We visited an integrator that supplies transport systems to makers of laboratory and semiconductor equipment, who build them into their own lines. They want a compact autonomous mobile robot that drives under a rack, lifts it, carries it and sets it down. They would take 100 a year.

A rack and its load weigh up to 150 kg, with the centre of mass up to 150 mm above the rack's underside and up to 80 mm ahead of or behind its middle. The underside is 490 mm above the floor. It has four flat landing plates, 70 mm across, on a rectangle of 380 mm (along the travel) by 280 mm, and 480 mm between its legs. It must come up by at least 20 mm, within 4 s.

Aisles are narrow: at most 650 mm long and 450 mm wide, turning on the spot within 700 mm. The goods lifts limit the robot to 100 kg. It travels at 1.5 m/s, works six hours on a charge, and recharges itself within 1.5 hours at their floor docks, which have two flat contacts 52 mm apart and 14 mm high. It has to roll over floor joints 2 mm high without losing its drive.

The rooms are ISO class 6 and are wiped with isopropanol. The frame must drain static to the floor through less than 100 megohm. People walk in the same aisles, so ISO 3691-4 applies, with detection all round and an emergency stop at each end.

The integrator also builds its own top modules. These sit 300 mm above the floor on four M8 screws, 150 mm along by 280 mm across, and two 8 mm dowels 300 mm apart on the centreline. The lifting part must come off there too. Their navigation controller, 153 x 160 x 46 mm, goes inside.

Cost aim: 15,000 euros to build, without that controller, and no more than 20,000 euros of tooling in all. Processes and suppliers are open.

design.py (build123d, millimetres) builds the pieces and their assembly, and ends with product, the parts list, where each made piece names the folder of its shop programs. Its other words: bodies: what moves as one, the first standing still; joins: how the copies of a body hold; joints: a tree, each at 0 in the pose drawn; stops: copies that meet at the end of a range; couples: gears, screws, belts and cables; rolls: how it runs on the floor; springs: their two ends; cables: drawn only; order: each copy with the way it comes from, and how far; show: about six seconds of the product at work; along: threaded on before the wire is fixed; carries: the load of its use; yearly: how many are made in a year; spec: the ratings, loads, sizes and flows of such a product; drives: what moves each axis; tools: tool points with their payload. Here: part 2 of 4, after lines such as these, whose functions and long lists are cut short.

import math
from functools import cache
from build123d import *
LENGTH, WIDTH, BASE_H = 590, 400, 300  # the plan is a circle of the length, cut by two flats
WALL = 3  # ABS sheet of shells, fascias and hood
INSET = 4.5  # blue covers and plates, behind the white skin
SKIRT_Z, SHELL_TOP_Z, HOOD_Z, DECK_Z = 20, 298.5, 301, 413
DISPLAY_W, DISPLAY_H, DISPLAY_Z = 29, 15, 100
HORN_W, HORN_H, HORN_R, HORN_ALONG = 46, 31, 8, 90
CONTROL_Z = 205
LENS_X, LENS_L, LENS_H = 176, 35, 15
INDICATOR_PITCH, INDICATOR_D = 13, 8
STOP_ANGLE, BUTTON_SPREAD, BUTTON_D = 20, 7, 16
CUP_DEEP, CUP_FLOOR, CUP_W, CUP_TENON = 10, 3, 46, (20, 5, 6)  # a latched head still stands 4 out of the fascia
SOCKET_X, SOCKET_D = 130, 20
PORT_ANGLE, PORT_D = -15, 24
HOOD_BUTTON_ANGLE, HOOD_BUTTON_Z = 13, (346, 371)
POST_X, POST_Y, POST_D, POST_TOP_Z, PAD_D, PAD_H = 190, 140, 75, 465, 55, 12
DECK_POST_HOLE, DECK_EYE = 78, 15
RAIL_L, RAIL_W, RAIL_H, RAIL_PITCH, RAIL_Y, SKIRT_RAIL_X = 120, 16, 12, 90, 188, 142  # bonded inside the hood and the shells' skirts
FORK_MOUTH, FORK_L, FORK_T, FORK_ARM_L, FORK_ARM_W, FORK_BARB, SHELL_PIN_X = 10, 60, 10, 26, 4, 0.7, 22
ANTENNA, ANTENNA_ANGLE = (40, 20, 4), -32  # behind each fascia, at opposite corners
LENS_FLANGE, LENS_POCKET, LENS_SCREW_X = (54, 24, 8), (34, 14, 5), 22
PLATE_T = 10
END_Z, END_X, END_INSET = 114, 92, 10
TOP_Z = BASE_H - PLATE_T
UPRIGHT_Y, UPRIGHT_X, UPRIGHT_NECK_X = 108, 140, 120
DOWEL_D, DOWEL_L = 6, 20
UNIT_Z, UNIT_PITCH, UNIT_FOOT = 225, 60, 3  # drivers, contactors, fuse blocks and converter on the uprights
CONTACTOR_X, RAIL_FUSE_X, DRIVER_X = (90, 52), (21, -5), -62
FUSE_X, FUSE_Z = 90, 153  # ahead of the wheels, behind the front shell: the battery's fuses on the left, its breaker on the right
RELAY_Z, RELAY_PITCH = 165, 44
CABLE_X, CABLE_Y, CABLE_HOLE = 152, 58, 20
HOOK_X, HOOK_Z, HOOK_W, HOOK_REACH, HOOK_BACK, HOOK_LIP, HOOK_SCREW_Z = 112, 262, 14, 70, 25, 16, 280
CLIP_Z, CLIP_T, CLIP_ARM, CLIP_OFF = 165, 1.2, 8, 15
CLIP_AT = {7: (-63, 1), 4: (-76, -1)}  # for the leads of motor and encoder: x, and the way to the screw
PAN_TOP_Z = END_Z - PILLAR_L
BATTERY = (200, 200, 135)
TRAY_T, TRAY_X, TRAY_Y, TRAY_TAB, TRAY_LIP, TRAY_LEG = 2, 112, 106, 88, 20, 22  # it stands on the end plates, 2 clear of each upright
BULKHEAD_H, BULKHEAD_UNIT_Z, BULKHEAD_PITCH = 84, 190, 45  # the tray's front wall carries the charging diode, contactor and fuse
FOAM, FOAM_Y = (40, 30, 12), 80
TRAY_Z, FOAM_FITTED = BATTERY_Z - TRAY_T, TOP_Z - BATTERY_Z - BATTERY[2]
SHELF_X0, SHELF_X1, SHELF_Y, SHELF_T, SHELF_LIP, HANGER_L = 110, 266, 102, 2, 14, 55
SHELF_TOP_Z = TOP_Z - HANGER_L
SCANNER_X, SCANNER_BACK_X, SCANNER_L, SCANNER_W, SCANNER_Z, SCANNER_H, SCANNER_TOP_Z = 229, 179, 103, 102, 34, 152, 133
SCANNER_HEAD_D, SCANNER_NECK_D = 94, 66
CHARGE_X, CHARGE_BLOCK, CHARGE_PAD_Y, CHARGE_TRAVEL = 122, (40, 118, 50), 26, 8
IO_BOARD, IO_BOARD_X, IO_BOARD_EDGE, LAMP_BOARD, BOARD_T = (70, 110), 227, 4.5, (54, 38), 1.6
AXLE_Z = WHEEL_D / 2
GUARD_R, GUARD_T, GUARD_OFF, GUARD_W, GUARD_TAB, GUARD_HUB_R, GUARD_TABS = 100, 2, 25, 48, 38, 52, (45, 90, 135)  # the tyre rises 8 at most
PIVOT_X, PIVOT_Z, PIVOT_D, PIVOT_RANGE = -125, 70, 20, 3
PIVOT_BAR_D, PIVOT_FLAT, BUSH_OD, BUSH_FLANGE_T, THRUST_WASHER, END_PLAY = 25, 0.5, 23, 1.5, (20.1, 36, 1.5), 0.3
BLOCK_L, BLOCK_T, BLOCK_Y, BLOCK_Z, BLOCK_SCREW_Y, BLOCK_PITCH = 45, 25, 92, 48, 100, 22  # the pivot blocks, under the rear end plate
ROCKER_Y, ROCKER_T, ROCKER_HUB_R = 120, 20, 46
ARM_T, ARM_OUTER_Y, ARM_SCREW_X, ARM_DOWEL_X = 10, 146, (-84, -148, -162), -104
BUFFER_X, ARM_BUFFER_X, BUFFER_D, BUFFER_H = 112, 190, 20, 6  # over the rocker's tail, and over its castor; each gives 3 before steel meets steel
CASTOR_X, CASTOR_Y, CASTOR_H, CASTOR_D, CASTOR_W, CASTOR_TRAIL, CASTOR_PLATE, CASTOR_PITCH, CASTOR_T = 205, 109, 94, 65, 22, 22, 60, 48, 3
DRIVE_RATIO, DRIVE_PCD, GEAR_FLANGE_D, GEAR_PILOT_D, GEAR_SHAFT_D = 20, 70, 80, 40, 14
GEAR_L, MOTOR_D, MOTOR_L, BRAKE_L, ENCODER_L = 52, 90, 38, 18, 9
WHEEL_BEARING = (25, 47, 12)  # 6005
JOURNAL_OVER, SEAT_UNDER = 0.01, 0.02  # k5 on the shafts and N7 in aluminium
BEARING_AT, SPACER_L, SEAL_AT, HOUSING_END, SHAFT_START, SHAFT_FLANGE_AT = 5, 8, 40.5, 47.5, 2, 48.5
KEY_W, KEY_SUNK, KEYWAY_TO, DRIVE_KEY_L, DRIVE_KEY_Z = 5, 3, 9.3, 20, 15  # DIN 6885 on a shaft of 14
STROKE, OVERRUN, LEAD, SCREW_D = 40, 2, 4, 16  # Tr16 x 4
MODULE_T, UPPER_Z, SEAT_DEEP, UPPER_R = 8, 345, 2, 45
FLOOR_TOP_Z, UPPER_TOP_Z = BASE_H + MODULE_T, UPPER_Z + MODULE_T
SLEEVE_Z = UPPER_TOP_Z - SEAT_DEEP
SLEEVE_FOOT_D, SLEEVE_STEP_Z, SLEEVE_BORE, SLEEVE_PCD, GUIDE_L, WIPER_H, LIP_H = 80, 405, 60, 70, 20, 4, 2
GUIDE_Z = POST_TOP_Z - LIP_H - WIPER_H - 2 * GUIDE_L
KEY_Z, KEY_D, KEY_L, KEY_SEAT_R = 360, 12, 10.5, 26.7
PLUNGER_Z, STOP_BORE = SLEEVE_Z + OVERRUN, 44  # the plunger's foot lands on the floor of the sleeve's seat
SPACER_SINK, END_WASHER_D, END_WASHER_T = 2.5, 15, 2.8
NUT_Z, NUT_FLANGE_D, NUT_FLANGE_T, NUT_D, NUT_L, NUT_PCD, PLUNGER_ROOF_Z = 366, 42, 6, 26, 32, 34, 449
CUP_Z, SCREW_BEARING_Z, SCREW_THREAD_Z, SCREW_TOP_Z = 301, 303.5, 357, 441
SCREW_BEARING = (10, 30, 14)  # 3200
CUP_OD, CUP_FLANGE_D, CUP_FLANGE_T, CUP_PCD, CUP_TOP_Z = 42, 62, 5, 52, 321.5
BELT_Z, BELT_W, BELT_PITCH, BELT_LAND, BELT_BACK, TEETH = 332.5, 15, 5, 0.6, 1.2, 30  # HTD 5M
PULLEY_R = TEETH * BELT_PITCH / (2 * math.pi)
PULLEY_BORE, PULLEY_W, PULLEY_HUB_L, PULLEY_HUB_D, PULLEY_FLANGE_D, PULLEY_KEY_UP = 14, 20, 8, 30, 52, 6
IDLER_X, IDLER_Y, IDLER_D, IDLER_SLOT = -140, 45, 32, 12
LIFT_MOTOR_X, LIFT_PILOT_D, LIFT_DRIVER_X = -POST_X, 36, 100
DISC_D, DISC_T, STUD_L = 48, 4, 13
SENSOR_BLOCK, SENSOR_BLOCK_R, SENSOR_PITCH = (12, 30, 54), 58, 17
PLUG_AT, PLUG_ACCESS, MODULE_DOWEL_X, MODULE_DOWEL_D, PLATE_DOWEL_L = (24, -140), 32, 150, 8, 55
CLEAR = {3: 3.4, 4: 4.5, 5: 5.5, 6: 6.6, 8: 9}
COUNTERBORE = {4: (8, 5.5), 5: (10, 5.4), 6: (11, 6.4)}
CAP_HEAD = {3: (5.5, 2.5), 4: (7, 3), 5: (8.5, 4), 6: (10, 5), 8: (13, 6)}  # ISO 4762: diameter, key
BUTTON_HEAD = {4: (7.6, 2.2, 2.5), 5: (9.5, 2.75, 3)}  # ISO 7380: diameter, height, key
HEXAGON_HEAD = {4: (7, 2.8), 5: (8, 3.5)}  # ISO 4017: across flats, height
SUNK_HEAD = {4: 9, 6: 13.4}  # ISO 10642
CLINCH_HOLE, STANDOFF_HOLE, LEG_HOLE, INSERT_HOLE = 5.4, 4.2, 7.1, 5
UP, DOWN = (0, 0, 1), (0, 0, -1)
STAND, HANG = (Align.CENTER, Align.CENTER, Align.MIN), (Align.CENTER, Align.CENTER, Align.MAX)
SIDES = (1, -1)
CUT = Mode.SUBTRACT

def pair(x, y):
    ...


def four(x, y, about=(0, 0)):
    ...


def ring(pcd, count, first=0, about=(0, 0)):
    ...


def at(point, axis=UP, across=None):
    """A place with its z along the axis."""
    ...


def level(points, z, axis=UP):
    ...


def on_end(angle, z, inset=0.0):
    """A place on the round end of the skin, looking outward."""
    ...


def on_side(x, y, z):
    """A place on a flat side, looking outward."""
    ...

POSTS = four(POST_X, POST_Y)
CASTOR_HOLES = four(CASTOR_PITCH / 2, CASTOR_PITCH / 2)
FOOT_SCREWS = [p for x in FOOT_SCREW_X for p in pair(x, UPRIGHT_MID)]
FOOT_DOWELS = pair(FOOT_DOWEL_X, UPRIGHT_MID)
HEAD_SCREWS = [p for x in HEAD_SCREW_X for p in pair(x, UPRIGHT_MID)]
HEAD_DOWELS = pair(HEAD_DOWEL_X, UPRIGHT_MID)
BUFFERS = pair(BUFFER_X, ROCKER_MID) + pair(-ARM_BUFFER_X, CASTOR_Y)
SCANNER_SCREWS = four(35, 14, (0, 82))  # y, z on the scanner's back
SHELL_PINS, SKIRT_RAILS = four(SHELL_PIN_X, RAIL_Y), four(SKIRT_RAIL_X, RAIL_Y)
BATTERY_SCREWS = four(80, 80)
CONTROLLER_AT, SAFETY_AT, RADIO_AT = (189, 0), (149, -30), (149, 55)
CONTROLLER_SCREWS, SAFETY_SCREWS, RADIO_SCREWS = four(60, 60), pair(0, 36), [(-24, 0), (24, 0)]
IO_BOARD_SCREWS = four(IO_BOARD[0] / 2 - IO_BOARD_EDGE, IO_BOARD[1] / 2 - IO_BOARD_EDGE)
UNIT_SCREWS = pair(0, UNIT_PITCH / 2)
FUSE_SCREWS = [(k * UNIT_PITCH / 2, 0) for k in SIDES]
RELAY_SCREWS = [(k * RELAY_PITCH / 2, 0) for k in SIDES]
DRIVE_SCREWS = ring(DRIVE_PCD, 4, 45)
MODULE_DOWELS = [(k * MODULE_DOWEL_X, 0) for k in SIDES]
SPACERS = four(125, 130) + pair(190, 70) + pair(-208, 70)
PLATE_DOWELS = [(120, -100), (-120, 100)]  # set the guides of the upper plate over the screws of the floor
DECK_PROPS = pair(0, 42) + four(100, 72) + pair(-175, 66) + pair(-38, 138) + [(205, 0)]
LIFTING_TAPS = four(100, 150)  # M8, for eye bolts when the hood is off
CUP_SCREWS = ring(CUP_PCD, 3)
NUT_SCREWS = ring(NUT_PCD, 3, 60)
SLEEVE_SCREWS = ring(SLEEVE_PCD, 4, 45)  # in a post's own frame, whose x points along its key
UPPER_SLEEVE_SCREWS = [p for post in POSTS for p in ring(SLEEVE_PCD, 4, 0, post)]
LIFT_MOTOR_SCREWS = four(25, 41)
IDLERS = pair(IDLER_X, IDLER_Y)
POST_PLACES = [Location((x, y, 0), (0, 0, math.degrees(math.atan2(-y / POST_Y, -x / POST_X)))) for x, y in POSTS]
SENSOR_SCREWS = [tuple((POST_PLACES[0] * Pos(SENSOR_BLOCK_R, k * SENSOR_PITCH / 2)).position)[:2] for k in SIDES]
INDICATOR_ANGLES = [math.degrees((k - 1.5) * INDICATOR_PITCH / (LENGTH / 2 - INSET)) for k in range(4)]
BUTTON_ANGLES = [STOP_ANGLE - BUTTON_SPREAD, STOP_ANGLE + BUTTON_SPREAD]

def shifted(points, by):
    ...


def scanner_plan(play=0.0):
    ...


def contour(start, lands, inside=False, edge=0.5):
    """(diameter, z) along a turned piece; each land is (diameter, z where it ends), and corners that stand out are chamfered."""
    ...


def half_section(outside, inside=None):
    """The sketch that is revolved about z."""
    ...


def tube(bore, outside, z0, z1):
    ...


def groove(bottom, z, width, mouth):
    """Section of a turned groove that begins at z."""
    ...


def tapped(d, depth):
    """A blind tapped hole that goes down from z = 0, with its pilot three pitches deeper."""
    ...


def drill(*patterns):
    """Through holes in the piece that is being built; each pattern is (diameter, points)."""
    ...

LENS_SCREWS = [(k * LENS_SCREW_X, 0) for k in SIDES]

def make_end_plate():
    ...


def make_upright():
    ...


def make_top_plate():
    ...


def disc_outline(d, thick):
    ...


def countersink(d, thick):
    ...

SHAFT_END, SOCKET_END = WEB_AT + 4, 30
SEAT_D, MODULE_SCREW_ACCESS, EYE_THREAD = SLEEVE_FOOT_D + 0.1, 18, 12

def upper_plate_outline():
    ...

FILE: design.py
@cache
def make_upper_plate():
    with BuildPart() as plate:
        extrude(upper_plate_outline(), MODULE_T, dir=UP)
        with Locations(*level(POSTS, MODULE_T)):
            Cylinder(SEAT_D / 2, SEAT_DEEP, align=HANG, mode=CUT)
        with Locations(*level(SPACERS, MODULE_T)):
            CounterBoreHole(CLEAR[6] / 2, COUNTERBORE[6][0] / 2, SPACER_SINK)
        drill((CLEAR[5], UPPER_SLEEVE_SCREWS), (LIFT_PILOT_D, [(LIFT_MOTOR_X, 0)]), (5, shifted(LIFT_MOTOR_SCREWS, (LIFT_MOTOR_X, 0))),
              (4, shifted(UNIT_SCREWS, (LIFT_DRIVER_X, 0))), (4, SENSOR_SCREWS), (EYE_THREAD, [(0, 0)]), (MODULE_DOWEL_D, PLATE_DOWELS), (6, DECK_PROPS), (8, LIFTING_TAPS))
    return plate.part


BEARING_CUP_OUT = contour(CUP_Z, [(CUP_OD - 0.04, FLOOR_TOP_Z), (CUP_FLANGE_D, FLOOR_TOP_Z + CUP_FLANGE_T), (CUP_OD, CUP_TOP_Z)])
BEARING_CUP_IN = contour(CUP_Z, [(25, SCREW_BEARING_Z), (SCREW_BEARING[1] - SEAT_UNDER, CUP_TOP_Z)], True)
SCREW_SHOULDER_Z = SCREW_BEARING_Z + SCREW_BEARING[2]
BEARING_CUP_RELIEF, BEARING_CUP_GROOVE = (CUP_OD - 0.6, FLOOR_TOP_Z - 2, 2), (31.4, SCREW_SHOULDER_Z, 1.3)  # DIN 472, 30


@cache
def make_bearing_cup():
    with BuildPart() as cup:
        revolve(half_section(BEARING_CUP_OUT, BEARING_CUP_IN), Axis.Z)
        revolve(groove(*BEARING_CUP_RELIEF, CUP_OD + 1), Axis.Z, mode=CUT)
        revolve(groove(*BEARING_CUP_GROOVE, 25), Axis.Z, mode=CUT)
        drill((CLEAR[4], CUP_SCREWS))
    return cup.part


PULLEY_TOP_Z = BELT_Z + PULLEY_W / 2 + PULLEY_HUB_L
SET_SCREW_UP = (PULLEY_W + PULLEY_HUB_L) / 2  # from the middle of the belt
SCREW_Z, END_TAP_DEEP = SCREW_BEARING_Z + 0.5, 9  # the journal ends short, so that the end washer clamps the bearing
SCREW_OUT = contour(SCREW_Z, [(SCREW_BEARING[0] + JOURNAL_OVER, SCREW_SHOULDER_Z), (PULLEY_BORE - 0.02, SCREW_THREAD_Z), (SCREW_D, SCREW_TOP_Z)], edge=0.3)
SCREW_RELIEF = (11, PULLEY_TOP_Z, SCREW_THREAD_Z - PULLEY_TOP_Z)  # the thread's run-out
PULLEY_SPACER_L = BELT_Z - PULLEY_W / 2 - SCREW_SHOULDER_Z
PULLEY_SPACER_OUT, PULLEY_SPACER_IN = contour(0, [(18, PULLEY_SPACER_L)], edge=0.3), contour(0, [(PULLEY_BORE + 0.1, PULLEY_SPACER_L)], True, 0.3)


@cache
def make_lift_screw():
    with BuildPart() as screw:
        revolve(half_section(SCREW_OUT), Axis.Z)
        revolve(groove(*SCREW_RELIEF, SCREW_D), Axis.Z, mode=CUT)
        with Locations(at((0, 0, SCREW_Z), DOWN)):
            add(tapped(4, END_TAP_DEEP), mode=CUT)
        with Locations((0, 0, BELT_Z + PULLEY_KEY_UP)):
            add(make_parallel_key(), mode=CUT)
    return screw.part


@cache
def make_pulley_spacer():
    """Stands on the bearing's inner ring, and carries the pulley."""
    with BuildPart() as spacer:
        revolve(half_section(PULLEY_SPACER_OUT, PULLEY_SPACER_IN), Axis.Z)
    return spacer.part


@cache
def make_end_washer():
    """Takes the screw's pull when the lift runs onto its lower stops."""
    with BuildPart() as washer:
        revolve(half_section(disc_outline(END_WASHER_D, END_WASHER_T), countersink(4, END_WASHER_T)), Axis.Z)
    return washer.part


SLEEVE_OUT = contour(SLEEVE_Z, [(SLEEVE_FOOT_D, SLEEVE_STEP_Z), (POST_D, POST_TOP_Z)], edge=0.8)
SLEEVE_IN = contour(SLEEVE_Z, [(SLEEVE_BORE + 1, GUIDE_Z - 6), (SLEEVE_BORE, POST_TOP_Z - LIP_H), (PAD_D + 1, POST_TOP_Z)], True, 0.3)
SLEEVE_GROOVE = (61.8, GUIDE_Z - 1.6, 1.6)  # snap ring SB 60
SLOT_W, SLOT_TOP_Z, SLEEVE_TAP_DEEP = KEY_D + 0.2, KEY_Z + STROKE + OVERRUN + KEY_D / 2, 12
SLOT_L = SLOT_TOP_Z - SLEEVE_Z + SLOT_W
SLOT_MID_Z = SLOT_TOP_Z - SLOT_L / 2


@cache
def make_post_sleeve():
    with BuildPart() as sleeve:
        revolve(half_section(SLEEVE_OUT, SLEEVE_IN), Axis.Z)
        revolve(groove(*SLEEVE_GROOVE, PAD_D), Axis.Z, mode=CUT)
        with BuildSketch(Plane.YZ):  # the slot is open at the foot; its top is the lift's upper hard stop
            with Locations((0, SLOT_MID_Z)):
                SlotOverall(SLOT_L, SLOT_W, rotation=90)
        extrude(amount=SLEEVE_FOOT_D, mode=CUT)
        with Locations(*level(SLEEVE_SCREWS, SLEEVE_Z, DOWN)):
            add(tapped(5, SLEEVE_TAP_DEEP), mode=CUT)
    return sleeve.part


NUT_SEAT_Z, NUT_TAP_DEEP, KEY_SEAT_TOP_Z, PLUNGER_BORE = NUT_Z + NUT_FLANGE_T, 12, KEY_Z + KEY_D / 2 + 1, 22
PLUNGER_OUT = contour(PLUNGER_Z, [(PAD_D - 0.08, POST_TOP_Z)], edge=0.8)
PLUNGER_IN = contour(PLUNGER_Z, [(NUT_FLANGE_D + 0.6, NUT_SEAT_Z), (NUT_D + 0.1, NUT_Z + NUT_L + 2), (PLUNGER_BORE, PLUNGER_ROOF_Z)], True)[:-2] + [(PLUNGER_BORE, PLUNGER_ROOF_Z), (8, PLUNGER_ROOF_Z), (8, POST_TOP_Z)]


@cache
def make_plunger():
    with BuildPart() as plunger:
        revolve(half_section(PLUNGER_OUT, PLUNGER_IN), Axis.Z)
        with Locations(*level(NUT_SCREWS, NUT_SEAT_Z, DOWN)):
            add(tapped(4, NUT_TAP_DEEP), mode=CUT)
        with Locations((KEY_SEAT_R, 0, KEY_SEAT_TOP_Z)):  # flat for the key
            Box(2, PAD_D, KEY_SEAT_TOP_Z - PLUNGER_Z, align=(Align.MIN, Align.CENTER, Align.MAX), mode=CUT)
        with Locations(at((KEY_SEAT_R, 0, KEY_Z), (1, 0, 0))):
            Cylinder(5 / 2, 8, align=HANG, mode=CUT)
    return plunger.part


KEY_OUT, KEY_IN = contour(0, [(KEY_D, KEY_L)], edge=0.3), [(5.2, 0), (5.2, KEY_L)]


@cache
def make_guide_key():
    with BuildPart() as key:
        revolve(half_section(KEY_OUT, KEY_IN), Axis.Z)
    return key.part


DISC_OUT, DISC_RELIEF = contour(-STUD_L, [(8, 0)])[:-2] + [(8, 0), (DISC_D, 0), (DISC_D, DISC_T)], (6, -2.5, 2.5)


@cache
def make_pad_disc():
    with BuildPart() as disc:
        revolve(half_section(DISC_OUT), Axis.Z)
        revolve(groove(*DISC_RELIEF, 9), Axis.Z, mode=CUT)
    return disc.part


@cache
def make_pad():
    with BuildPart() as pad:
        Cylinder(PAD_D / 2, PAD_H, align=STAND)
        fillet(pad.edges().group_by(Axis.Z)[-1], 1)
        Cylinder(DISC_D / 2, DISC_T, align=STAND, mode=CUT)
    return pad.part


# The solid head of a key's screw covers a sensor from 2 before each end of the stroke until the hard stop.
SENSOR_HEIGHTS = [KEY_Z - OVERRUN - UPPER_TOP_Z, KEY_Z + STROKE + OVERRUN - UPPER_TOP_Z]


@cache
def make_sensor_block():
    with BuildPart() as block:
        Box(*SENSOR_BLOCK, align=STAND)
        with Locations(*[at((0, 0, z), (1, 0, 0)) for z in SENSOR_HEIGHTS]):
            Cylinder(5 / 2, SENSOR_BLOCK[0], mode=CUT)
        with Locations(*level(pair(0, SENSOR_PITCH / 2), SENSOR_BLOCK[2])):
            CounterBoreHole(CLEAR[4] / 2, COUNTERBORE[4][0] / 2, COUNTERBORE[4][1])
    return block.part


# ================================================================ boards
@cache
def make_io_board():
    with BuildPart() as board:
        Box(*IO_BOARD, BOARD_T, align=STAND)
        drill((3.2, IO_BOARD_SCREWS))
    return board.part


@cache
def make_lamp_board():
    with BuildPart() as board:
        with Locations((0, -LENS_FLANGE[1] / 2)):
            Box(*LAMP_BOARD, BOARD_T, align=(Align.CENTER, Align.MIN, Align.MIN))
        drill((3.2, LENS_SCREWS))
    return board.part


# ================================================================ bought: fasteners and bearings
def rod(d, z0, z1, mode=Mode.ADD):
    """A round feature about z in the piece that is being built."""
    add(Solid.make_cylinder(d / 2, z1 - z0, Plane.XY.offset(z0)), mode=mode)


def hexagon(across, z0, z1, mode=Mode.ADD):
    add(Solid.extrude(Face(Wire.make_polygon([(x, y, z0) for x, y in ring(across / math.cos(math.pi / 6), 6)])), (0, 0, z1 - z0)), mode=mode)


@cache
def make_cap_screw(d, length):
    head, key = CAP_HEAD[d]
    with BuildPart() as screw:
        rod(d, -length, 0)
        rod(head, 0, d)
        hexagon(key, 0.45 * d, d, CUT)
    return screw.part


@cache
def make_button_screw(d, length):
    head, high, key = BUTTON_HEAD[d]
    with BuildPart() as screw:
        revolve(half_section([(d, -length), (d, 0), (head, 0), (head, 0.15 * high), (0.8 * head, 0.65 * high), (0.5 * head, high)]), Axis.Z)
        hexagon(key, 0.4 * high, high, CUT)
    return screw.part


@cache
def make_sunk_screw(d, length):
    with BuildPart() as screw:
        revolve(half_section([(d, -length), (d, (d - SUNK_HEAD[d]) / 2), (SUNK_HEAD[d], 0)]), Axis.Z)
        hexagon({4: 2.5, 6: 4}[d], -0.45 * d, 0, CUT)
    return screw.part


@cache
def make_hexagon_screw(d, length):
    across, high = HEXAGON_HEAD[d]
    with BuildPart() as screw:
        rod(d, -length, 0)
        hexagon(across, 0, high)
    return screw.part


@cache
def make_set_screw(d, length):
    with BuildPart() as screw:
        rod(d, -length, 0)
        hexagon(d / 2, -d / 2, 0, CUT)
    return screw.part


@cache
def make_nut(d, across, high):
    with BuildPart() as nut:
        hexagon(across, 0, high)
        rod(d, 0, high, CUT)
    return nut.part


@cache
def make_ring(bore, outside, high):
    """Washers, spacers, plain bushes and wipers."""
    with BuildPart() as piece:
        revolve(tube(bore, outside, 0, high), Axis.Z)
    return piece.part


@cache
def make_insert(length):
    with BuildPart() as insert:
        revolve(tube(4, INSERT_HOLE, -length, 0), Axis.Z)
    return insert.part


@cache
def make_dowel(d, length):
    with BuildPart() as pin:
        revolve(half_section(contour(0, [(d, length)], edge=d / 10)), Axis.Z)
    return pin.part


@cache
def make_clinch_nut():
    with BuildPart() as nut:
        rod(CLINCH_HOLE, -0.9, 0)
        rod(7.9, 0, 2)
        rod(4, -0.9, 2, CUT)
    return nut.part


STANDOFF_STUD, STANDOFF_TAP = 7, 12


@cache
def make_pillar(d, across, length):
    with BuildPart() as pillar:
        hexagon(across, 0, length)
        rod(d, length, length + STANDOFF_STUD)
        rod(d, 0, STANDOFF_TAP, CUT)
    return pillar.part


@cache
def make_hanger():
    with BuildPart() as hanger:
        hexagon(8, 0, HANGER_L)
        rod(5, 0, STANDOFF_TAP, CUT)
        rod(5, HANGER_L - STANDOFF_TAP, HANGER_L, CUT)
    return hanger.part


@cache
def make_circlip(bore, outside, thick):
    with BuildPart() as clip:
        revolve(tube(bore, outside, 0, thick), Axis.Z)
        Box(bore / 6, outside, 3 * thick, align=(Align.CENTER, Align.MAX, Align.CENTER), mode=CUT)
    return clip.part


@cache
def make_inner_ring(bore, outside, wide):
    with BuildPart() as race:
        revolve(half_section([(race_d(bore, outside), 0), (race_d(bore, outside), wide)], contour(0, [(bore, wide)], True)), Axis.Z)
    return race.part


def race_d(bore, outside):
    return round(bore + 0.32 * (outside - bore), 1)


@cache
def make_outer_ring(bore, outside, wide):
    """With the balls and both seals."""
    seal, lip = outside - 0.28 * (outside - bore), race_d(bore, outside) + 0.1
    with BuildPart() as race:
        revolve(half_section(contour(0, [(outside, wide)]), [(seal, 0), (seal, 0.3), (lip, 0.3), (lip, wide - 0.3), (seal, wide - 0.3), (seal, wide)]), Axis.Z)
    return race.part


@cache
def make_shaft_seal():
    with BuildPart() as seal:
        revolve(tube(30, WHEEL_BEARING[1], 0, HOUSING_END - SEAL_AT), Axis.Z)
        revolve(tube(34, 43, 0, 4.5), Axis.Z, mode=CUT)
    return seal.part


@cache
def make_pivot_bush():
    with BuildPart() as bush:
        rod(BUSH_OD, -ROCKER_T, 0)
        rod(30, 0, BUSH_FLANGE_T)  # shut in between the rocker and the axle's shoulder, where it takes the thrust
        rod(PIVOT_D + 0.02, -ROCKER_T, BUSH_FLANGE_T, CUT)
    return bush.part


@cache
def make_grommet(plate):
    with BuildPart() as grommet:
        bead, flange = [(CABLE_HOLE - 1, -2), (CABLE_HOLE + 1.2, 0), (CABLE_HOLE, 0)], [(CABLE_HOLE, plate), (CABLE_HOLE + 5, plate), (CABLE_HOLE + 5, plate + 2)]
        revolve(half_section(bead + flange, [(CABLE_HOLE - 5, -2), (CABLE_HOLE - 5, plate + 2)]), Axis.Z)
    return grommet.part


@cache
def make_cable_clip(d):
    with BuildPart() as clip:
        with BuildSketch(Plane.XZ):
            Rectangle(d / 2 + CLIP_ARM + 5, 2 * CLIP_T, align=Align.MIN)
            with Locations((0, d / 2 + CLIP_T)):
                Circle(d / 2 + CLIP_T)
                Circle(d / 2, mode=CUT)
        extrude(amount=5, both=True)
        drill((4.4, [(d / 2 + CLIP_ARM, 0)]))
    return clip.part


@cache
def make_foam_pad():
    with BuildPart() as pad:  # drawn as the strap squeezes it, by a quarter
        Box(*FOAM[:2], FOAM_FITTED + 0.3, align=HANG)
    return pad.part


@cache
def make_buffer(d, high):
    with BuildPart() as buffer:
        rod(d, -high, 0)
        rod(6, 0, 8)
    return buffer.part


# ================================================================ bought: castors and drives
CASTOR_CROWN, CASTOR_HUB, CASTOR_AXLE = -11.5, 24, (-CASTOR_TRAIL, 0, CASTOR_D / 2 - CASTOR_H)


@cache
def make_castor_plate():
    with BuildPart() as plate:
        with BuildSketch():
            RectangleRounded(CASTOR_PLATE, CASTOR_PLATE, 5)
        extrude(amount=-CASTOR_T)
        drill((CLEAR[6], CASTOR_HOLES))
        rod(42, -6.5, -CASTOR_T)  # upper race
        rod(10, CASTOR_CROWN - CASTOR_T - 0.2, 0)  # king pin
        rod(15, CASTOR_CROWN - CASTOR_T - 2.5, CASTOR_CROWN - CASTOR_T - 0.2)
    return plate.part


@cache
def make_castor_fork():
    with BuildPart() as fork:
        with BuildSketch(Plane.XZ):
            Polygon((20, CASTOR_CROWN), (-22, CASTOR_CROWN), (-CASTOR_TRAIL - 9, CASTOR_AXLE[2]), (-CASTOR_TRAIL + 8, CASTOR_AXLE[2] - 4), (20, CASTOR_CROWN - 8), align=None)
            with Locations(CASTOR_AXLE[::2]):
                Circle(9)
        extrude(amount=CASTOR_HUB / 2 + CASTOR_T, both=True)
        with Locations((0, 0, CASTOR_CROWN - CASTOR_T)):
            Box(CASTOR_D * 2, CASTOR_HUB, CASTOR_H, align=HANG, mode=CUT)
        rod(44, CASTOR_CROWN, -6.6)  # lower race
        rod(10.1, -20, 0, CUT)
        with Locations(at(CASTOR_AXLE, (0, 1, 0))):
            Cylinder(4, CASTOR_HUB + 2 * CASTOR_T + 6)
    return fork.part


# A front castor's wheel sits in a swing arm, which a spring holds against a stop with 450 N, the castor's share of the rated load.
# It gives 80 N/mm beyond that, so that 2 mm of twist in the floor move 80 to 160 N from one side to the other.
SWING_AT, SWING_AXLE, SWING_RANGE, SWING_NOSE_X = (26, 0, -70), (-CASTOR_TRAIL, 0, CASTOR_D / 2 - END_Z), 7, 44
SWING_SEAT, SWING_SPRING = (-CASTOR_TRAIL, 0, -43), (12.5, 25, 28.5)
SWING_W = CASTOR_HUB + 2 * CASTOR_T


@cache
def make_sprung_castor_fork():
    (x, _, z), back, under = SWING_AT, -CASTOR_TRAIL - 15, CASTOR_CROWN - CASTOR_T
    with BuildPart() as fork:
        with BuildSketch(Plane.XZ):
            Polygon((SWING_NOSE_X, CASTOR_CROWN), (back, CASTOR_CROWN), (back, under - 5), (x - 9, z), (SWING_NOSE_X, z), align=None)
            with Locations((x, z)):
                Circle(9)
        extrude(amount=SWING_W / 2 + 0.2 + CASTOR_T, both=True)
        with Locations((0, 0, under)):
            Box(2 * CASTOR_D, SWING_W + 0.4, END_Z, align=HANG, mode=CUT)
        with Locations((SWING_NOSE_X, 0, z + 8)):  # front web: the stop
            Box(CASTOR_T, SWING_W + 0.4, under - z - 8, align=(Align.MAX, Align.CENTER, Align.MIN))
        with Locations((-CASTOR_TRAIL, 0, under)):  # guides the spring, and ends the travel
            Cylinder(5, 21.7, align=HANG)
        rod(44, CASTOR_CROWN, -6.6)  # lower race
        rod(10.1, -20, 0, CUT)
        with Locations(at(SWING_AT, (0, 1, 0))):
            Cylinder(4, SWING_W + 0.4)
    return fork.part


@cache
def make_sprung_castor_arm():
    (x, _, z), (u, _, seat), axle = SWING_AT, SWING_SEAT, SWING_AXLE[2]
    with BuildPart() as arm:
        with BuildSketch(Plane.XZ):
            Polygon((u - 13, seat), (u - 9, axle), (u, axle - 9), (SWING_NOSE_X, z - 8), (SWING_NOSE_X, z + 8), (x, z + 8), (u + 13, seat), align=None)
            with Locations((u, axle)):
                Circle(9)
        extrude(amount=SWING_W / 2, both=True)
        with Locations((0, 0, seat - CASTOR_T)):  # leaves the bridge on which the spring stands
            Box(2 * CASTOR_D, CASTOR_HUB, END_Z, align=HANG, mode=CUT)
        with Locations(at(SWING_AXLE, (0, 1, 0))):
            Cylinder(4, CASTOR_HUB)
        with Locations(at(SWING_AT, (0, 1, 0))):
            Cylinder(4.05, SWING_W, mode=CUT)
    return arm.part


@cache
def make_castor_wheel():
    with BuildPart() as wheel:
        with Locations(at(CASTOR_AXLE, (0, 1, 0))):
            Cylinder(CASTOR_D / 2, CASTOR_W)
        fillet(wheel.edges().filter_by(GeomType.CIRCLE), 4)
        with Locations(at(CASTOR_AXLE, (0, 1, 0))):
            Cylinder(9, CASTOR_HUB - 0.4)
            Cylinder(4.05, CASTOR_HUB, mode=CUT)
    return wheel.part


# The gearmotor's z runs outward along the axle from its flange.
GEAR_FLANGE_T, CARRIER_Z, MOTOR_SHAFT_D = 8, -26, 10
MOTOR_Z = -GEAR_L - MOTOR_L
BRAKE_Z = MOTOR_Z - BRAKE_L
ENCODER_Z = BRAKE_Z - ENCODER_L
ENCODER_SOCKET_Y = 6


@cache
def make_gearbox_case():
    with BuildPart() as case:
        rod(62, -GEAR_L, 0)
        rod(GEAR_FLANGE_D, -GEAR_FLANGE_T, 0)
        revolve(tube(36, GEAR_PILOT_D - 0.02, 0, 3), Axis.Z)
        rod(50, 4 - GEAR_L, -12, CUT)  # two planetary stages
        rod(17.06, -12, 0, CUT)
        rod(MOTOR_SHAFT_D + 0.06, -GEAR_L, 4 - GEAR_L, CUT)
        drill((6, DRIVE_SCREWS))
    return case.part


@cache
def make_parallel_key():
    """As it lies in a shaft of 14."""
    with BuildPart() as key:
        with BuildSketch(Plane.YZ.offset(GEAR_SHAFT_D / 2 - KEY_SUNK)):
            SlotOverall(DRIVE_KEY_L, KEY_W, rotation=90)
        extrude(amount=KEY_W)
    return key.part


@cache
def make_gearbox_output():
    with BuildPart() as output:
        rod(48, CARRIER_Z, -12.2)  # planet carrier
        rod(17, -12.2, 1)
        rod(GEAR_SHAFT_D - 0.02, 1, SOCKET_END - 2)
        with Locations((0, 0, DRIVE_KEY_Z)):
            add(make_parallel_key(), mode=CUT)
    return output.part


@cache
def make_drive_stator():
    with BuildPart() as motor:
        revolve(half_section(contour(MOTOR_Z, [(MOTOR_D, -GEAR_L)], edge=2)), Axis.Z)
        rod(57, MOTOR_Z + 6, -GEAR_L - 6, CUT)
        rod(MOTOR_SHAFT_D + 0.06, MOTOR_Z, -GEAR_L, CUT)
        with Locations((-MOTOR_D / 2, 0, MOTOR_Z + MOTOR_L / 2)):  # socket for the phases
            Box(16, 16, 20)
    return motor.part


@cache
def make_drive_rotor():
    with BuildPart() as rotor:
        rod(MOTOR_SHAFT_D, ENCODER_Z + 2, CARRIER_Z - 0.5)
        rod(56, MOTOR_Z + 6.3, -GEAR_L - 6.3)  # magnets
        rod(24, 4.3 - GEAR_L, CARRIER_Z - 0.5)  # sun and first stage
        rod(42, MOTOR_Z - 5, MOTOR_Z - 1)  # brake disc
        rod(26, ENCODER_Z + 3, ENCODER_Z + 5)  # code disc
    return rotor.part


@cache
def make_drive_brake():
    with BuildPart() as brake:
        rod(56, BRAKE_Z, MOTOR_Z)
        rod(44, MOTOR_Z - 5.3, MOTOR_Z, CUT)
        rod(MOTOR_SHAFT_D + 1, BRAKE_Z, MOTOR_Z, CUT)
        with Locations((30, 0, BRAKE_Z + BRAKE_L / 2)):  # socket
            Box(8, 10, 8)
    return brake.part


@cache
def make_drive_encoder():
    with BuildPart() as encoder:
        rod(36, ENCODER_Z, BRAKE_Z)
        rod(30, ENCODER_Z + 1.5, BRAKE_Z, CUT)
        with Locations(*[(-21, k * ENCODER_SOCKET_Y, BRAKE_Z - ENCODER_L / 2) for k in SIDES]):  # sockets: driver, and speed monitor
            Box(10, 10, ENCODER_L - 2)
    return encoder.part


LIFT_MOTOR_FOOT, LIFT_MOTOR_Y, LIFT_MOTOR_AXIS_Z, LIFT_MOTOR_END = 6, 8, 27, 158
LIFT_SHAFT_D, LIFT_SHAFT_TAP = 17, 12.5
LIFT_SHAFT_END = BELT_Z - PULLEY_W / 2 - PULLEY_HUB_L + 0.5 - UPPER_TOP_Z  # short of the hub, so that the washer draws the pulley against the shoulder


@cache
def make_lift_gearmotor():
    with BuildPart() as case:
        with BuildSketch():
            RectangleRounded(70, 96, 6)
        extrude(amount=LIFT_MOTOR_FOOT)
        with BuildSketch():
            RectangleRounded(70, 70, 10)
        extrude(amount=48)
        rod(LIFT_PILOT_D - 0.04, -3, 0)
        with Locations(at((30, LIFT_MOTOR_Y, LIFT_MOTOR_AXIS_Z), (1, 0, 0))):
            Cylinder(26, 112, align=STAND)  # motor
            Cylinder(19, LIFT_MOTOR_END - 30, align=STAND)  # encoder
        rod(LIFT_SHAFT_D + 0.04, -3, 10, CUT)
        rod(51, 10, 34, CUT)
        drill((CLEAR[5], LIFT_MOTOR_SCREWS))
    return case.part

@cache
def make_lift_gearmotor_shaft():
    shoulder = BELT_Z + PULLEY_W / 2 - UPPER_TOP_Z
    with BuildPart() as shaft:
        revolve(half_section(contour(LIFT_SHAFT_END, [(PULLEY_BORE - 0.02, shoulder), (LIFT_SHAFT_D - 0.02, 10.2), (50, 33.8)], edge=0.3)), Axis.Z)  # journal, shoulder and worm wheel
        rod(5, LIFT_SHAFT_END, LIFT_SHAFT_END + LIFT_SHAFT_TAP, CUT)
        with Locations((0, 0, BELT_Z - PULLEY_KEY_UP - UPPER_TOP_Z)):
            add(make_parallel_key(), mode=CUT)
    return shaft.part


@cache
def make_pulley():
    half = PULLEY_W / 2
    with BuildPart() as pulley:
        with BuildSketch():
            Circle(PULLEY_R - BELT_LAND)
            with PolarLocations(PULLEY_R - BELT_LAND - 0.6, TEETH):
                Circle(1.55, mode=CUT)
        extrude(amount=half - 1.5, both=True)
        rod(PULLEY_FLANGE_D, -half, 1.5 - half)
        rod(PULLEY_FLANGE_D, half - 1.5, half)
        rod(PULLEY_HUB_D, half, half + PULLEY_HUB_L)
        rod(PULLEY_BORE, -half, half + PULLEY_HUB_L, CUT)
        Box(KEYWAY_TO, KEY_W, 4 * PULLEY_W, align=(Align.MIN, Align.CENTER, Align.CENTER), mode=CUT)
        with Locations(at((0, 0, SET_SCREW_UP), (1, 0, 0))):  # the set screw bears on the key
            Cylinder(5 / 2, PULLEY_HUB_D, align=STAND, mode=CUT)
    return pulley.part


IDLER_HALF = 9.5


@cache
def make_idler_axle():
    with BuildPart() as axle:
        revolve(half_section([(18, -IDLER_HALF - 2), (18, -IDLER_HALF - 0.2), (12, -IDLER_HALF - 0.2), (12, IDLER_HALF + 0.2), (18, IDLER_HALF + 0.2), (18, UPPER_Z - BELT_Z)]), Axis.Z)
        rod(8, -IDLER_HALF - 2, UPPER_Z - BELT_Z, CUT)
    return axle.part


@cache
def make_idler_roller():
    with BuildPart() as roller:
        revolve(tube(12.06, IDLER_D, -IDLER_HALF, IDLER_HALF), Axis.Z)
    return roller.part


def belt_line(out):
    """The closed line that lies so far outside the belt's pitch line."""
    back = -IDLER_D / 2 - BELT_BACK
    wheels = [(POSTS[1], PULLEY_R), (POSTS[0], PULLEY_R), (POSTS[2], PULLEY_R), (IDLERS[0], back), ((LIFT_MOTOR_X, 0), PULLEY_R), (IDLERS[1], back), (POSTS[3], PULLEY_R)]
    runs = list(zip(wheels, wheels[1:] + wheels[:1]))
    ways = [math.atan2(b[1] - a[1], b[0] - a[0]) - math.asin((q - r) / math.dist(a, b)) for (a, r), (b, q) in runs]
    on = lambda centre, r, way: (centre[0] + (r + out) * math.sin(way), centre[1] - (r + out) * math.cos(way))
    edges = []
    for k, ((a, r), (b, q)) in enumerate(runs):
        wrap = (ways[k] - ways[k - 1]) % math.copysign(2 * math.pi, r)
        edges += [Edge.make_three_point_arc(on(a, r, ways[k - 1]), on(a, r, ways[k] - wrap / 2), on(a, r, ways[k])), Edge.make_line(on(a, r, ways[k]), on(b, q, ways[k]))]
    return Wire(edges)


@cache
def make_belt():
    with BuildPart() as belt:  # without its teeth
        extrude(Face(belt_line(BELT_BACK), [belt_line(-BELT_LAND)]), BELT_W / 2, both=True)
    return belt.part


@cache
def make_lift_nut():
    with BuildPart() as nut:
        revolve(half_section(contour(0, [(NUT_FLANGE_D, NUT_FLANGE_T), (NUT_D, NUT_L)], edge=0.6)), Axis.Z)
        drill((SCREW_D, [(0, 0)]), (CLEAR[4], NUT_SCREWS))
    return nut.part


# ================================================================ bought: electrics
SCANNER_CONE_Z, SCANNER_CAP_Z, SCANNER_PLUG = 163, 166, (SCANNER_BACK_X - 8, 30, 46)


@cache
def make_scanner_display():
    with BuildPart() as display:
        with Locations((SCANNER_BACK_X + SCANNER_L, 0, DISPLAY_Z)):
            Box(30, 64, 24)
        extrude(scanner_plan(), SCANNER_TOP_Z, dir=UP, mode=Mode.INTERSECT)
    return display.part


@cache
def make_scanner():
    with BuildPart() as scanner:
        extrude(Pos(Z=SCANNER_Z) * scanner_plan(), SCANNER_TOP_Z - SCANNER_Z, dir=UP)
        with Locations((SCANNER_BACK_X + SCANNER_L, 0, DISPLAY_Z)):
            Box(30, 64, 24, mode=CUT)
        with Locations(*[at((SCANNER_BACK_X, y, z), (1, 0, 0)) for y, z in SCANNER_SCREWS]):
            Cylinder(5 / 2, 10, align=STAND, mode=CUT)
        with Locations(at(SCANNER_PLUG, (1, 0, 0))):
            Cylinder(7, 8, align=STAND)
        optics = half_section([(SCANNER_NECK_D, SCANNER_TOP_Z), (SCANNER_HEAD_D - 4, SCANNER_CONE_Z), (SCANNER_HEAD_D, SCANNER_CAP_Z), (SCANNER_HEAD_D, SCANNER_Z + SCANNER_H)])
        revolve(Pos(X=SCANNER_X) * optics, Axis((SCANNER_X, 0, 0), UP))
        revolve(Pos(X=SCANNER_X) * tube(SCANNER_HEAD_D, SCANNER_HEAD_D + 2, SCANNER_TOP_Z - 1, SCANNER_TOP_Z), Axis((SCANNER_X, 0, 0), UP), mode=CUT)  # seam of the optics cover
        with Locations(*level(ring(SCANNER_HEAD_D - 12, 4, 45, (SCANNER_X, 0)), SCANNER_TOP_Z - 2)):  # its sunk screws
            Cylinder(3.5, 2, align=STAND, mode=CUT)
            Cylinder(2.75, 1.5, align=STAND)
    return scanner.part


BATTERY_POSTS, BATTERY_POST_D, BATTERY_POST_L, HANDLE_X = [(60, -88), (60, 88)], 14, 8, 62  # plus and minus, on the lid
BATTERY_DATA = (60, 62)


@cache
def make_battery():
    with BuildPart() as battery:
        Box(*BATTERY, align=STAND)
        fillet(battery.edges().filter_by(Axis.Z), 6)
        with Locations(*level(BATTERY_SCREWS, 0)):
            Cylinder(5 / 2, 11, align=STAND, mode=CUT)
        with Locations(*level(BATTERY_POSTS, BATTERY[2])):
            Cylinder(BATTERY_POST_D / 2, BATTERY_POST_L, align=STAND)
        with Locations(*level([BATTERY_DATA], BATTERY[2])):  # socket of the management board
            Box(12, 10, BATTERY_POST_L, align=STAND)
        with Locations(*[(k * HANDLE_X, 0, BATTERY[2]) for k in SIDES]):  # sunk handles
            Box(50, 90, 28, align=HANG, mode=CUT)
            Box(14, 90, 6, align=HANG)
    return battery.part


@cache
def make_terminal_boot():
    with BuildPart() as boot:
        rod(BATTERY_POST_D + 4, 0, BATTERY_POST_L + 2)
        rod(BATTERY_POST_D - 0.4, 0, BATTERY_POST_L, CUT)  # stretched by 3% on its post
        Box(BATTERY_POST_D, 8, BATTERY_POST_L + 0.5, align=(Align.MIN, Align.CENTER, Align.MIN), mode=CUT)  # the lead leaves here
    return boot.part


def wall_unit(length, high, fins, plugs):
    """A finned case on a foot with two holes, and a row of plugs on top."""
    with BuildPart() as unit:
        Box(length, UNIT_PITCH + 12, UNIT_FOOT, align=STAND)
        Box(length, UNIT_PITCH - 12, high, align=STAND)
        with Locations((0, -10, high)), GridLocations(length / (fins + 1), 1, fins, 1):
            Box(3, 28, 10, mode=CUT)
        with Locations((0, 14, high)), GridLocations(length / plugs, 1, plugs, 1):
            Box(length / (plugs + 1), 12, 8, align=STAND)
        drill((CLEAR[4], UNIT_SCREWS))
    return unit.part


DRIVER_L, DRIVER_H, CONVERTER_L, CONVERTER_H, CONTACTOR_H, FUSE_H = 88, 24, 108, 30, 44, 24
DRIVER_PLUGS, CONVERTER_PLUGS, RELAY = 5, 4, (32, 28, 22)
SLIM_L, SLIM_W, SLIM_H, STUD_AT = UNIT_PITCH - 12, 24, FUSE_H - 6, 18  # fuse holders and diode


@cache
def make_motor_driver():
    return wall_unit(DRIVER_L, DRIVER_H, 9, DRIVER_PLUGS)


@cache
def make_converter():
    return wall_unit(CONVERTER_L, CONVERTER_H, 11, CONVERTER_PLUGS)


@cache
def make_contactor():
    with BuildPart() as contactor:
        with BuildSketch():
            SlotOverall(UNIT_PITCH + 12, 24, rotation=90)
        extrude(amount=UNIT_FOOT)
        rod(35, 0, CONTACTOR_H)
        with Locations(*level(pair(0, 9), CONTACTOR_H)):  # terminals
            Cylinder(4, 6, align=STAND)
        with Locations((0, 0, CONTACTOR_H)):  # their cover, on a barrier between them
            Box(24, 2, 7.5, align=STAND)
        rod(35, CONTACTOR_H + 7.5, CONTACTOR_H + 9)
        drill((CLEAR[4], UNIT_SCREWS))
    return contactor.part


@cache
def slim_unit():
    """A case on a foot with two holes, with an insulated stud near each end."""
    with BuildPart() as unit:
        Box(12, UNIT_PITCH + 12, UNIT_FOOT, align=STAND)
        Box(SLIM_W, SLIM_L, SLIM_H, align=STAND)
        with Locations(*pair(0, STUD_AT)):
            Cylinder(4, FUSE_H, align=STAND)
        drill((CLEAR[4], UNIT_SCREWS))
    return unit.part


@cache
def make_fuse_block():
    """For one rail: the studs are its plus and its minus bar, and the branches plug into the minus end."""
    with BuildPart() as block:
        add(slim_unit())
        with Locations((0, 0, SLIM_H)), GridLocations(1, 8, 1, 3):  # blade fuses
            Box(11, 4, FUSE_H - SLIM_H, align=STAND)
    return block.part


@cache
def make_charge_fuse():
    with BuildPart() as holder:
        add(slim_unit())
        with Locations((0, 0, SLIM_H)):  # the fuse, bolted to both studs
            Box(12, 2 * STUD_AT - 12, FUSE_H - SLIM_H, align=STAND)
            Box(12, 2 * STUD_AT, 1, align=STAND)
    return holder.part


@cache
def make_charge_diode():
    with BuildPart() as diode:
        add(slim_unit())
        with Locations((0, 0, SLIM_H)), GridLocations(1, 5, 1, 5):  # fins
            Box(SLIM_W, 2, FUSE_H - SLIM_H, align=STAND)
    return diode.part


@cache
def make_battery_breaker():
    with BuildPart() as breaker:
        Box(UNIT_PITCH + 12, 12, UNIT_FOOT, align=STAND)
        Box(SLIM_L, 36, SLIM_H, align=STAND)
        with Locations((6, -4, SLIM_H)):  # rocker, to switch the pack off and to reset
            Box(20, 12, FUSE_H - SLIM_H, align=STAND)
        drill((CLEAR[4], FUSE_SCREWS))
    return breaker.part


@cache
def make_brake_relay():
    with BuildPart() as relay:
        Box(RELAY_PITCH + 12, 12, UNIT_FOOT, align=STAND)
        Box(*RELAY, align=STAND)
        drill((CLEAR[4], RELAY_SCREWS))
    return relay.part


def tray_unit(size, screws, sockets):
    """A case that is screwed to its tray from below, with a keyed socket for each lead."""
    with BuildPart() as unit:
        Box(*size, align=STAND)
        fillet(unit.edges().filter_by(Axis.Z), 3)
        with Locations(*level(screws, 0)):
            Cylinder(4 / 2, 8, align=STAND, mode=CUT)
        with Locations((0, 0, size[2])), GridLocations(size[0] / 6, 1, 5, 1):
            Box(3, size[1] - 20, 3, mode=CUT)
        with Locations(*[socket_place(size, *spot) for spot in sockets.values()]):
            Box(*UNIT_SOCKET, align=STAND)
    return unit.part


def socket_place(size, x, side, z):
    return at((x, side * size[1] / 2, z), (0, side, 0))


CONTROLLER, SAFETY, RADIO, UNIT_SOCKET = (153, 160, 46), (68, 100, 48), (68, 50, 26), (9, 8, 4)
# Sockets: x, side and height on the case
CONTROLLER_SOCKETS = {
    "battery": (-47, 1, 39), "dock": (-45, -1, 25), "left driver": (-3, 1, 27), "safety": (-49, -1, 39), "supply": (-35, -1, 39), "radio": (25, -1, 39),
    "board": (-31, -1, 25), "right driver": (-17, -1, 25), "lift driver": (-3, -1, 25), **{f"indicator {k}": (11 + 12 * k, -1, 25) for k in range(4)},
}
SAFETY_SOCKETS = {
    "left driver": (-11, -1, 21), "left encoder": (1, -1, 21), "right encoder": (13, -1, 21), "rear stop": (25, -1, 21), "contactor": (-11, -1, 32), "front stop": (13, -1, 32),
    "key": (-11, -1, 43), "pilot": (1, -1, 43), "front scanner": (13, -1, 43), "supply": (25, -1, 43),
    "lift driver": (-24, 1, 39), "relay": (-12, 1, 39), "right driver": (0, 1, 39), "navigation": (12, 1, 39), "rear scanner": (24, 1, 39),
}
RADIO_SOCKETS = {"service": (-7, 1, 19), "navigation": (9, 1, 19), "supply": (25, 1, 19)}
AERIAL_SOCKETS, AERIAL_SOCKET_D, AERIAL_SOCKET_H = [(-12, 18), (22, 18)], 8, 10  # on the lid, with their angled plugs


@cache
def make_navigation_controller():
    return tray_unit(CONTROLLER, CONTROLLER_SCREWS, CONTROLLER_SOCKETS)


@cache
def make_safety_controller():
    return tray_unit(SAFETY, SAFETY_SCREWS, SAFETY_SOCKETS)


@cache
def make_radio():
    with BuildPart() as radio:
        add(tray_unit(RADIO, RADIO_SCREWS, RADIO_SOCKETS))
        with Locations(*level(AERIAL_SOCKETS, RADIO[2] - 2)):
            Cylinder(AERIAL_SOCKET_D / 2, AERIAL_SOCKET_H + 2, align=STAND)
    return radio.part


@cache
def make_antenna():
    """Its adhesive foam back follows the fascia."""
    radius = LENGTH / 2 - INSET - WALL
    with BuildPart() as antenna:
        with BuildSketch(Plane.XZ):
            with Locations((0, -radius)):
                Circle(radius)
            Rectangle(ANTENNA[0], ANTENNA[2], align=(Align.CENTER, Align.MAX), mode=Mode.INTERSECT)
        extrude(amount=ANTENNA[1] / 2, both=True)
    return antenna.part


@cache
def make_horn():
    with BuildPart() as horn:
        with BuildSketch():
            RectangleRounded(HORN_W, HORN_H, HORN_R)
        extrude(amount=-16)
        with BuildSketch(Plane.XY.offset(-WALL)):
            RectangleRounded(HORN_W + 8, HORN_H + 6, HORN_R)
        extrude(amount=-2)
        with GridLocations(1, 4, 1, 5):
            Box(HORN_W - 12, 1.5, 2, mode=CUT)
    return horn.part


# Panel parts: the panel's face is z = 0, and the thread goes in behind it.
PANEL_DEEP, PANEL_THREAD = 28, 12


def panel_part(thread, face, proud, ring_d=0.0, deep=PANEL_DEEP):
    with BuildPart() as part:
        revolve(half_section([(thread - 2, -deep), (thread - 2, -PANEL_THREAD), (thread, -PANEL_THREAD), (thread, 0), (face, 0), (face, proud - 0.8), (face - 1.6, proud)]), Axis.Z)
        if ring_d:
            revolve(tube(ring_d, ring_d + 3, proud - 1.2, proud), Axis.Z, mode=CUT)
    return part.part


@cache
def make_indicator():
    return panel_part(INDICATOR_D, 10, 2, deep=20)


@cache
def make_indicator_lens():
    with BuildPart() as lens:
        rod(6.5, 2, 4.5)
        fillet(lens.edges().group_by(Axis.Z)[-1], 2.2)
    return lens.part


@cache
def make_push_button():
    return panel_part(BUTTON_D, 18, 2, 10.5)


@cache
def make_key_switch():
    with BuildPart() as switch:
        add(make_push_button())
        Box(1.5, 7, 12, mode=CUT)  # keyway
    return switch.part


@cache
def make_socket():
    with BuildPart() as socket:
        add(panel_part(SOCKET_D, 24, 1.5))
        revolve(tube(9, 17, -8, 1.5), Axis.Z, mode=CUT)
        rod(4, -8, 1.5, CUT)
        with Locations((0, 0, 1.5)), PolarLocations(8.5, 2):  # keyways
            Box(3, 3, 4, align=HANG, mode=CUT)
    return socket.part


MODULE_SOCKET_THREAD, MODULE_SOCKET_DEEP, MODULE_SOCKET_FACE, MODULE_PLUG_THREAD, MODULE_PLUG_IN, MODULE_PLUG_L = 15, 26, 1.5, 16, 8, 68


@cache
def make_module_socket():
    with BuildPart() as socket:
        revolve(half_section([(SOCKET_D - 2, -MODULE_SOCKET_DEEP), (SOCKET_D - 2, -MODULE_SOCKET_THREAD), (SOCKET_D, -MODULE_SOCKET_THREAD), (SOCKET_D, 0), (24, 0), (24, MODULE_SOCKET_FACE)]), Axis.Z)
        rod(MODULE_PLUG_THREAD, MODULE_SOCKET_FACE - MODULE_PLUG_IN - 1, MODULE_SOCKET_FACE, CUT)
    return socket.part


@cache
def make_module_plug():
    """Its locking sleeve is turned by the grip, which stands out of the upper plate."""
    with BuildPart() as plug:
        revolve(half_section(contour(-MODULE_PLUG_IN, [(MODULE_PLUG_THREAD, 0), (22, MODULE_PLUG_L)])), Axis.Z)
        with Locations((0, 0, MODULE_PLUG_L)), PolarLocations(11.5, 8):
            Cylinder(1.5, 16, align=HANG, mode=CUT)
    return plug.part


@cache
def make_service_port():
    return panel_part(PORT_D, 35, 5, 27)


STOP_HEAD_D, STOP_RISE, STOP_TRAVEL = 28, 18, 4


@cache
def make_stop_button():
    with BuildPart() as body:
        add(panel_part(BUTTON_D, 20, 4, deep=30))
        rod(10.1, -8, 4, CUT)
    return body.part


@cache
def make_stop_button_head():
    with BuildPart() as head:
        rod(STOP_HEAD_D, 4 + STOP_TRAVEL, STOP_RISE)
        fillet(head.edges().group_by(Axis.Z)[-1], 3)
        rod(10, -3, 4 + STOP_TRAVEL)
        with Locations((0, 0, STOP_RISE)), PolarLocations(STOP_HEAD_D / 2 + 0.7, 12):  # flutes, for the twist release
            Cylinder(1.5, STOP_RISE, align=HANG, mode=CUT)
        with BuildSketch(Plane.XY.offset(STOP_RISE)):
            for first in (0, 120, 240):
                SlotArc(CenterArc((0, 0), 8.5, first, 80), 1.5)
        extrude(amount=-0.6, mode=CUT)
    return head.part


LIMIT_L, LIMIT_R, EYE_L, EYE_TOP_Z = 30, 41.3, 72, DECK_Z - 1.5


@cache
def make_limit_sensor():
    with BuildPart() as sensor:
        rod(5, 0, LIMIT_L)
    return sensor.part


@cache
def make_load_sensor():
    with BuildPart() as sensor:
        rod(EYE_THREAD, -EYE_L, -8)
        rod(DECK_EYE - 1, -8, 0)
    return sensor.part


# ================================================================ places
ENDS = [Location(), Rot(Z=180)]
SIDE_Y = WIDTH / 2 - INSET
AXLES = [at((0, side * ROCKER_Y, AXLE_Z), (0, side, 0)) for side in SIDES]
PIVOTS = [at((PIVOT_X, 0, PIVOT_Z), (0, side, 0)) for side in SIDES]
ARMS = [Pos(Z=CASTOR_H), at((0, 0, CASTOR_H + ARM_T), DOWN)]
CASTORS = [Pos(x, y, END_Z if x > 0 else CASTOR_H) for x, y in four(CASTOR_X, CASTOR_Y)]
BLOCKS = [on_side(PIVOT_X, side * BLOCK_Y, 0) * Pos(-PIVOT_X, 0) for side in SIDES]
LENSES = [on_side(x, y, CONTROL_Z) for x, y in four(LENS_X, SIDE_Y - WALL)]
LAMP_BOARDS = [place * Pos(Z=-LENS_FLANGE[2] - BOARD_T) for place in LENSES]
CUPS = [end * on_end(STOP_ANGLE, CONTROL_Z, INSET) for end in ENDS]
STOPS = [cup * Pos(Z=-CUP_DEEP) for cup in CUPS]
INDICATORS = [on_end(a, CONTROL_Z, INSET) for a in INDICATOR_ANGLES]
BUTTONS = [on_end(a, CONTROL_Z, INSET) for a in BUTTON_ANGLES] + [on_end(HOOD_BUTTON_ANGLE, z) for z in HOOD_BUTTON_Z]
CHARGE_SOCKET, SERVICE_PORT = on_side(SOCKET_X, SIDE_Y, CONTROL_Z), ENDS[1] * on_end(PORT_ANGLE, CONTROL_Z, INSET)
MODULE_SOCKET = Pos(*PLUG_AT, BASE_H)
MODULE_PLUG = MODULE_SOCKET * Pos(Z=MODULE_SOCKET_FACE)
UPRIGHT_OUT = UPRIGHT_Y + PLATE_T
CHARGE_DIODE, CHARGE_CONTACTOR, CHARGE_FUSE = BULKHEAD = [at((TRAY_X, k * BULKHEAD_PITCH, BULKHEAD_UNIT_Z), (1, 0, 0)) for k in (-1, 0, 1)]
CONTACTORS = [on_side(x, UPRIGHT_OUT, UNIT_Z) for x in CONTACTOR_X] + [CHARGE_CONTACTOR]
DRIVERS = [on_side(DRIVER_X, side * UPRIGHT_OUT, UNIT_Z) for side in SIDES] + [Pos(LIFT_DRIVER_X, 0, UPPER_TOP_Z)]
CONVERTER, BATTERY_FUSES = on_side(CONTACTOR_X[1], -UPRIGHT_OUT, UNIT_Z), on_side(FUSE_X, UPRIGHT_OUT, FUSE_Z) * Rot(Z=90)
DRIVE_FUSES, CONVERTER_FUSES = (on_side(x, UPRIGHT_OUT, UNIT_Z) for x in RAIL_FUSE_X)
LEFT_UNITS = [*CONTACTORS[:2], DRIVERS[0], BATTERY_FUSES, DRIVE_FUSES, CONVERTER_FUSES]
BREAKER, BRAKE_RELAY = on_side(FUSE_X, -UPRIGHT_OUT, FUSE_Z), on_side(0, -UPRIGHT_OUT, RELAY_Z)
SHELVES = [end * Pos(Z=SHELF_TOP_Z) for end in ENDS]
TRAY_UNITS = [SHELVES[0] * Pos(*CONTROLLER_AT), SHELVES[1] * Pos(*SAFETY_AT), SHELVES[1] * Pos(*RADIO_AT)]
STANDOFF_L = 10
IO_PLACE = SHELVES[1] * Pos(IO_BOARD_X, 0, STANDOFF_L - SHELF_T)
GUARDS = [on_side(0, side * (UPRIGHT_OUT + GUARD_OFF), AXLE_Z) for side in SIDES]
ANTENNAS = [end * on_end(ANTENNA_ANGLE, CONTROL_Z, INSET + WALL) for end in ENDS]
HOOKS = [Location((x, y, HOOK_Z), (0, 0, 0 if y > 0 else 180)) for x, y in four(HOOK_X, UPRIGHT_OUT)]
CLIPS = {d: [at((x, side * (UPRIGHT_OUT + CLIP_OFF), CLIP_Z), (0, side, 0), (way, 0, 0)) for side in SIDES] for d, (x, way) in CLIP_AT.items()}
CHARGE_PADS = [Pos(x, y, PAN_TOP_Z - CHARGE_TRAVEL) for x, y in pair(CHARGE_X, CHARGE_PAD_Y)]
RAILS = [Location((x, y, z), (0, 0, 0 if y > 0 else 180)) for points, z in ((pair(0, RAIL_Y), FLOOR_TOP_Z), (SKIRT_RAILS, PAN_TOP_Z)) for x, y in points]
FORKS = [at((x, y, TOP_Z - 0.5 - FORK_T * (x * y > 0)), UP if x * y > 0 else DOWN, (math.copysign(1, x), 0, 0)) for x, y in SHELL_PINS]
PULLEYS = [Pos(x, y, BELT_Z) for x, y in POSTS] + [at((LIFT_MOTOR_X, 0, BELT_Z), DOWN)]
KEYS = [post * at((KEY_SEAT_R, 0, KEY_Z), (1, 0, 0)) for post in POST_PLACES]
LIMITS = [POST_PLACES[0] * at((LIMIT_R, 0, UPPER_TOP_Z + z), (1, 0, 0)) for z in SENSOR_HEIGHTS]


def each(places, points, z=0.0, axis=UP):
    """A pattern repeated at each place."""
    return [place * spot for place in places for spot in level(points, z, axis)]


def behind(place, nut_d, thick=WALL, curved=True):
    """Where a panel nut bears; on a round end its rim meets the wall first."""
    return place * at((0, 0, -thick - curved * nut_d**2 / (4 * LENGTH)), DOWN)


if __name__ == "__main__":
    assembly = Compound(children=[
        # frame
        *[Plane.XZ.offset(-y).location * make_upright() for y in (UPRIGHT_OUT, -UPRIGHT_Y)],  # Upright
        *[end * Pos(Z=END_Z) * make_end_plate() for end in ENDS],  # End plate
        *[p * make_dowel(DOWEL_D, DOWEL_L) for p in each(ENDS, FOOT_DOWELS, END_Z + 0.5)],  # Foot dowel
        *[p * make_cap_screw(6, 16) for p in each(ENDS, FOOT_SCREWS, END_Z + COUNTERBORE[6][1], DOWN)],  # Foot screw, thread lock
        *[p * make_buffer(BUFFER_D, BUFFER_H) for p in level(BUFFERS, END_Z)],  # Buffer
        Pos(Z=TOP_Z) * make_top_plate(),  # Top plate-1
        *[p * make_dowel(DOWEL_D, DOWEL_L) for p in level(HEAD_DOWELS, TOP_Z - 10.5)],  # Head dowel
        *[p * make_cap_screw(6, 16) for p in level(HEAD_SCREWS, BASE_H - COUNTERBORE[6][1])],  # Top plate screw, thread lock
        *[p * make_dowel(DOWEL_D, DOWEL_L) for p in level(SHELL_PINS, TOP_Z - 10.5)],  # Shell pin
        *[p * make_dowel(MODULE_DOWEL_D, 16) for p in level(MODULE_DOWELS, TOP_Z + 1)],  # Module dowel
        # castors
        *[p * make_castor_plate() for p in CASTORS[:2]],  # Sprung castor plate
        *[p * make_sprung_castor_fork() for p in CASTORS[:2]],  # Sprung castor fork
        *[p * make_sprung_castor_arm() for p in CASTORS[:2]],  # Sprung castor arm
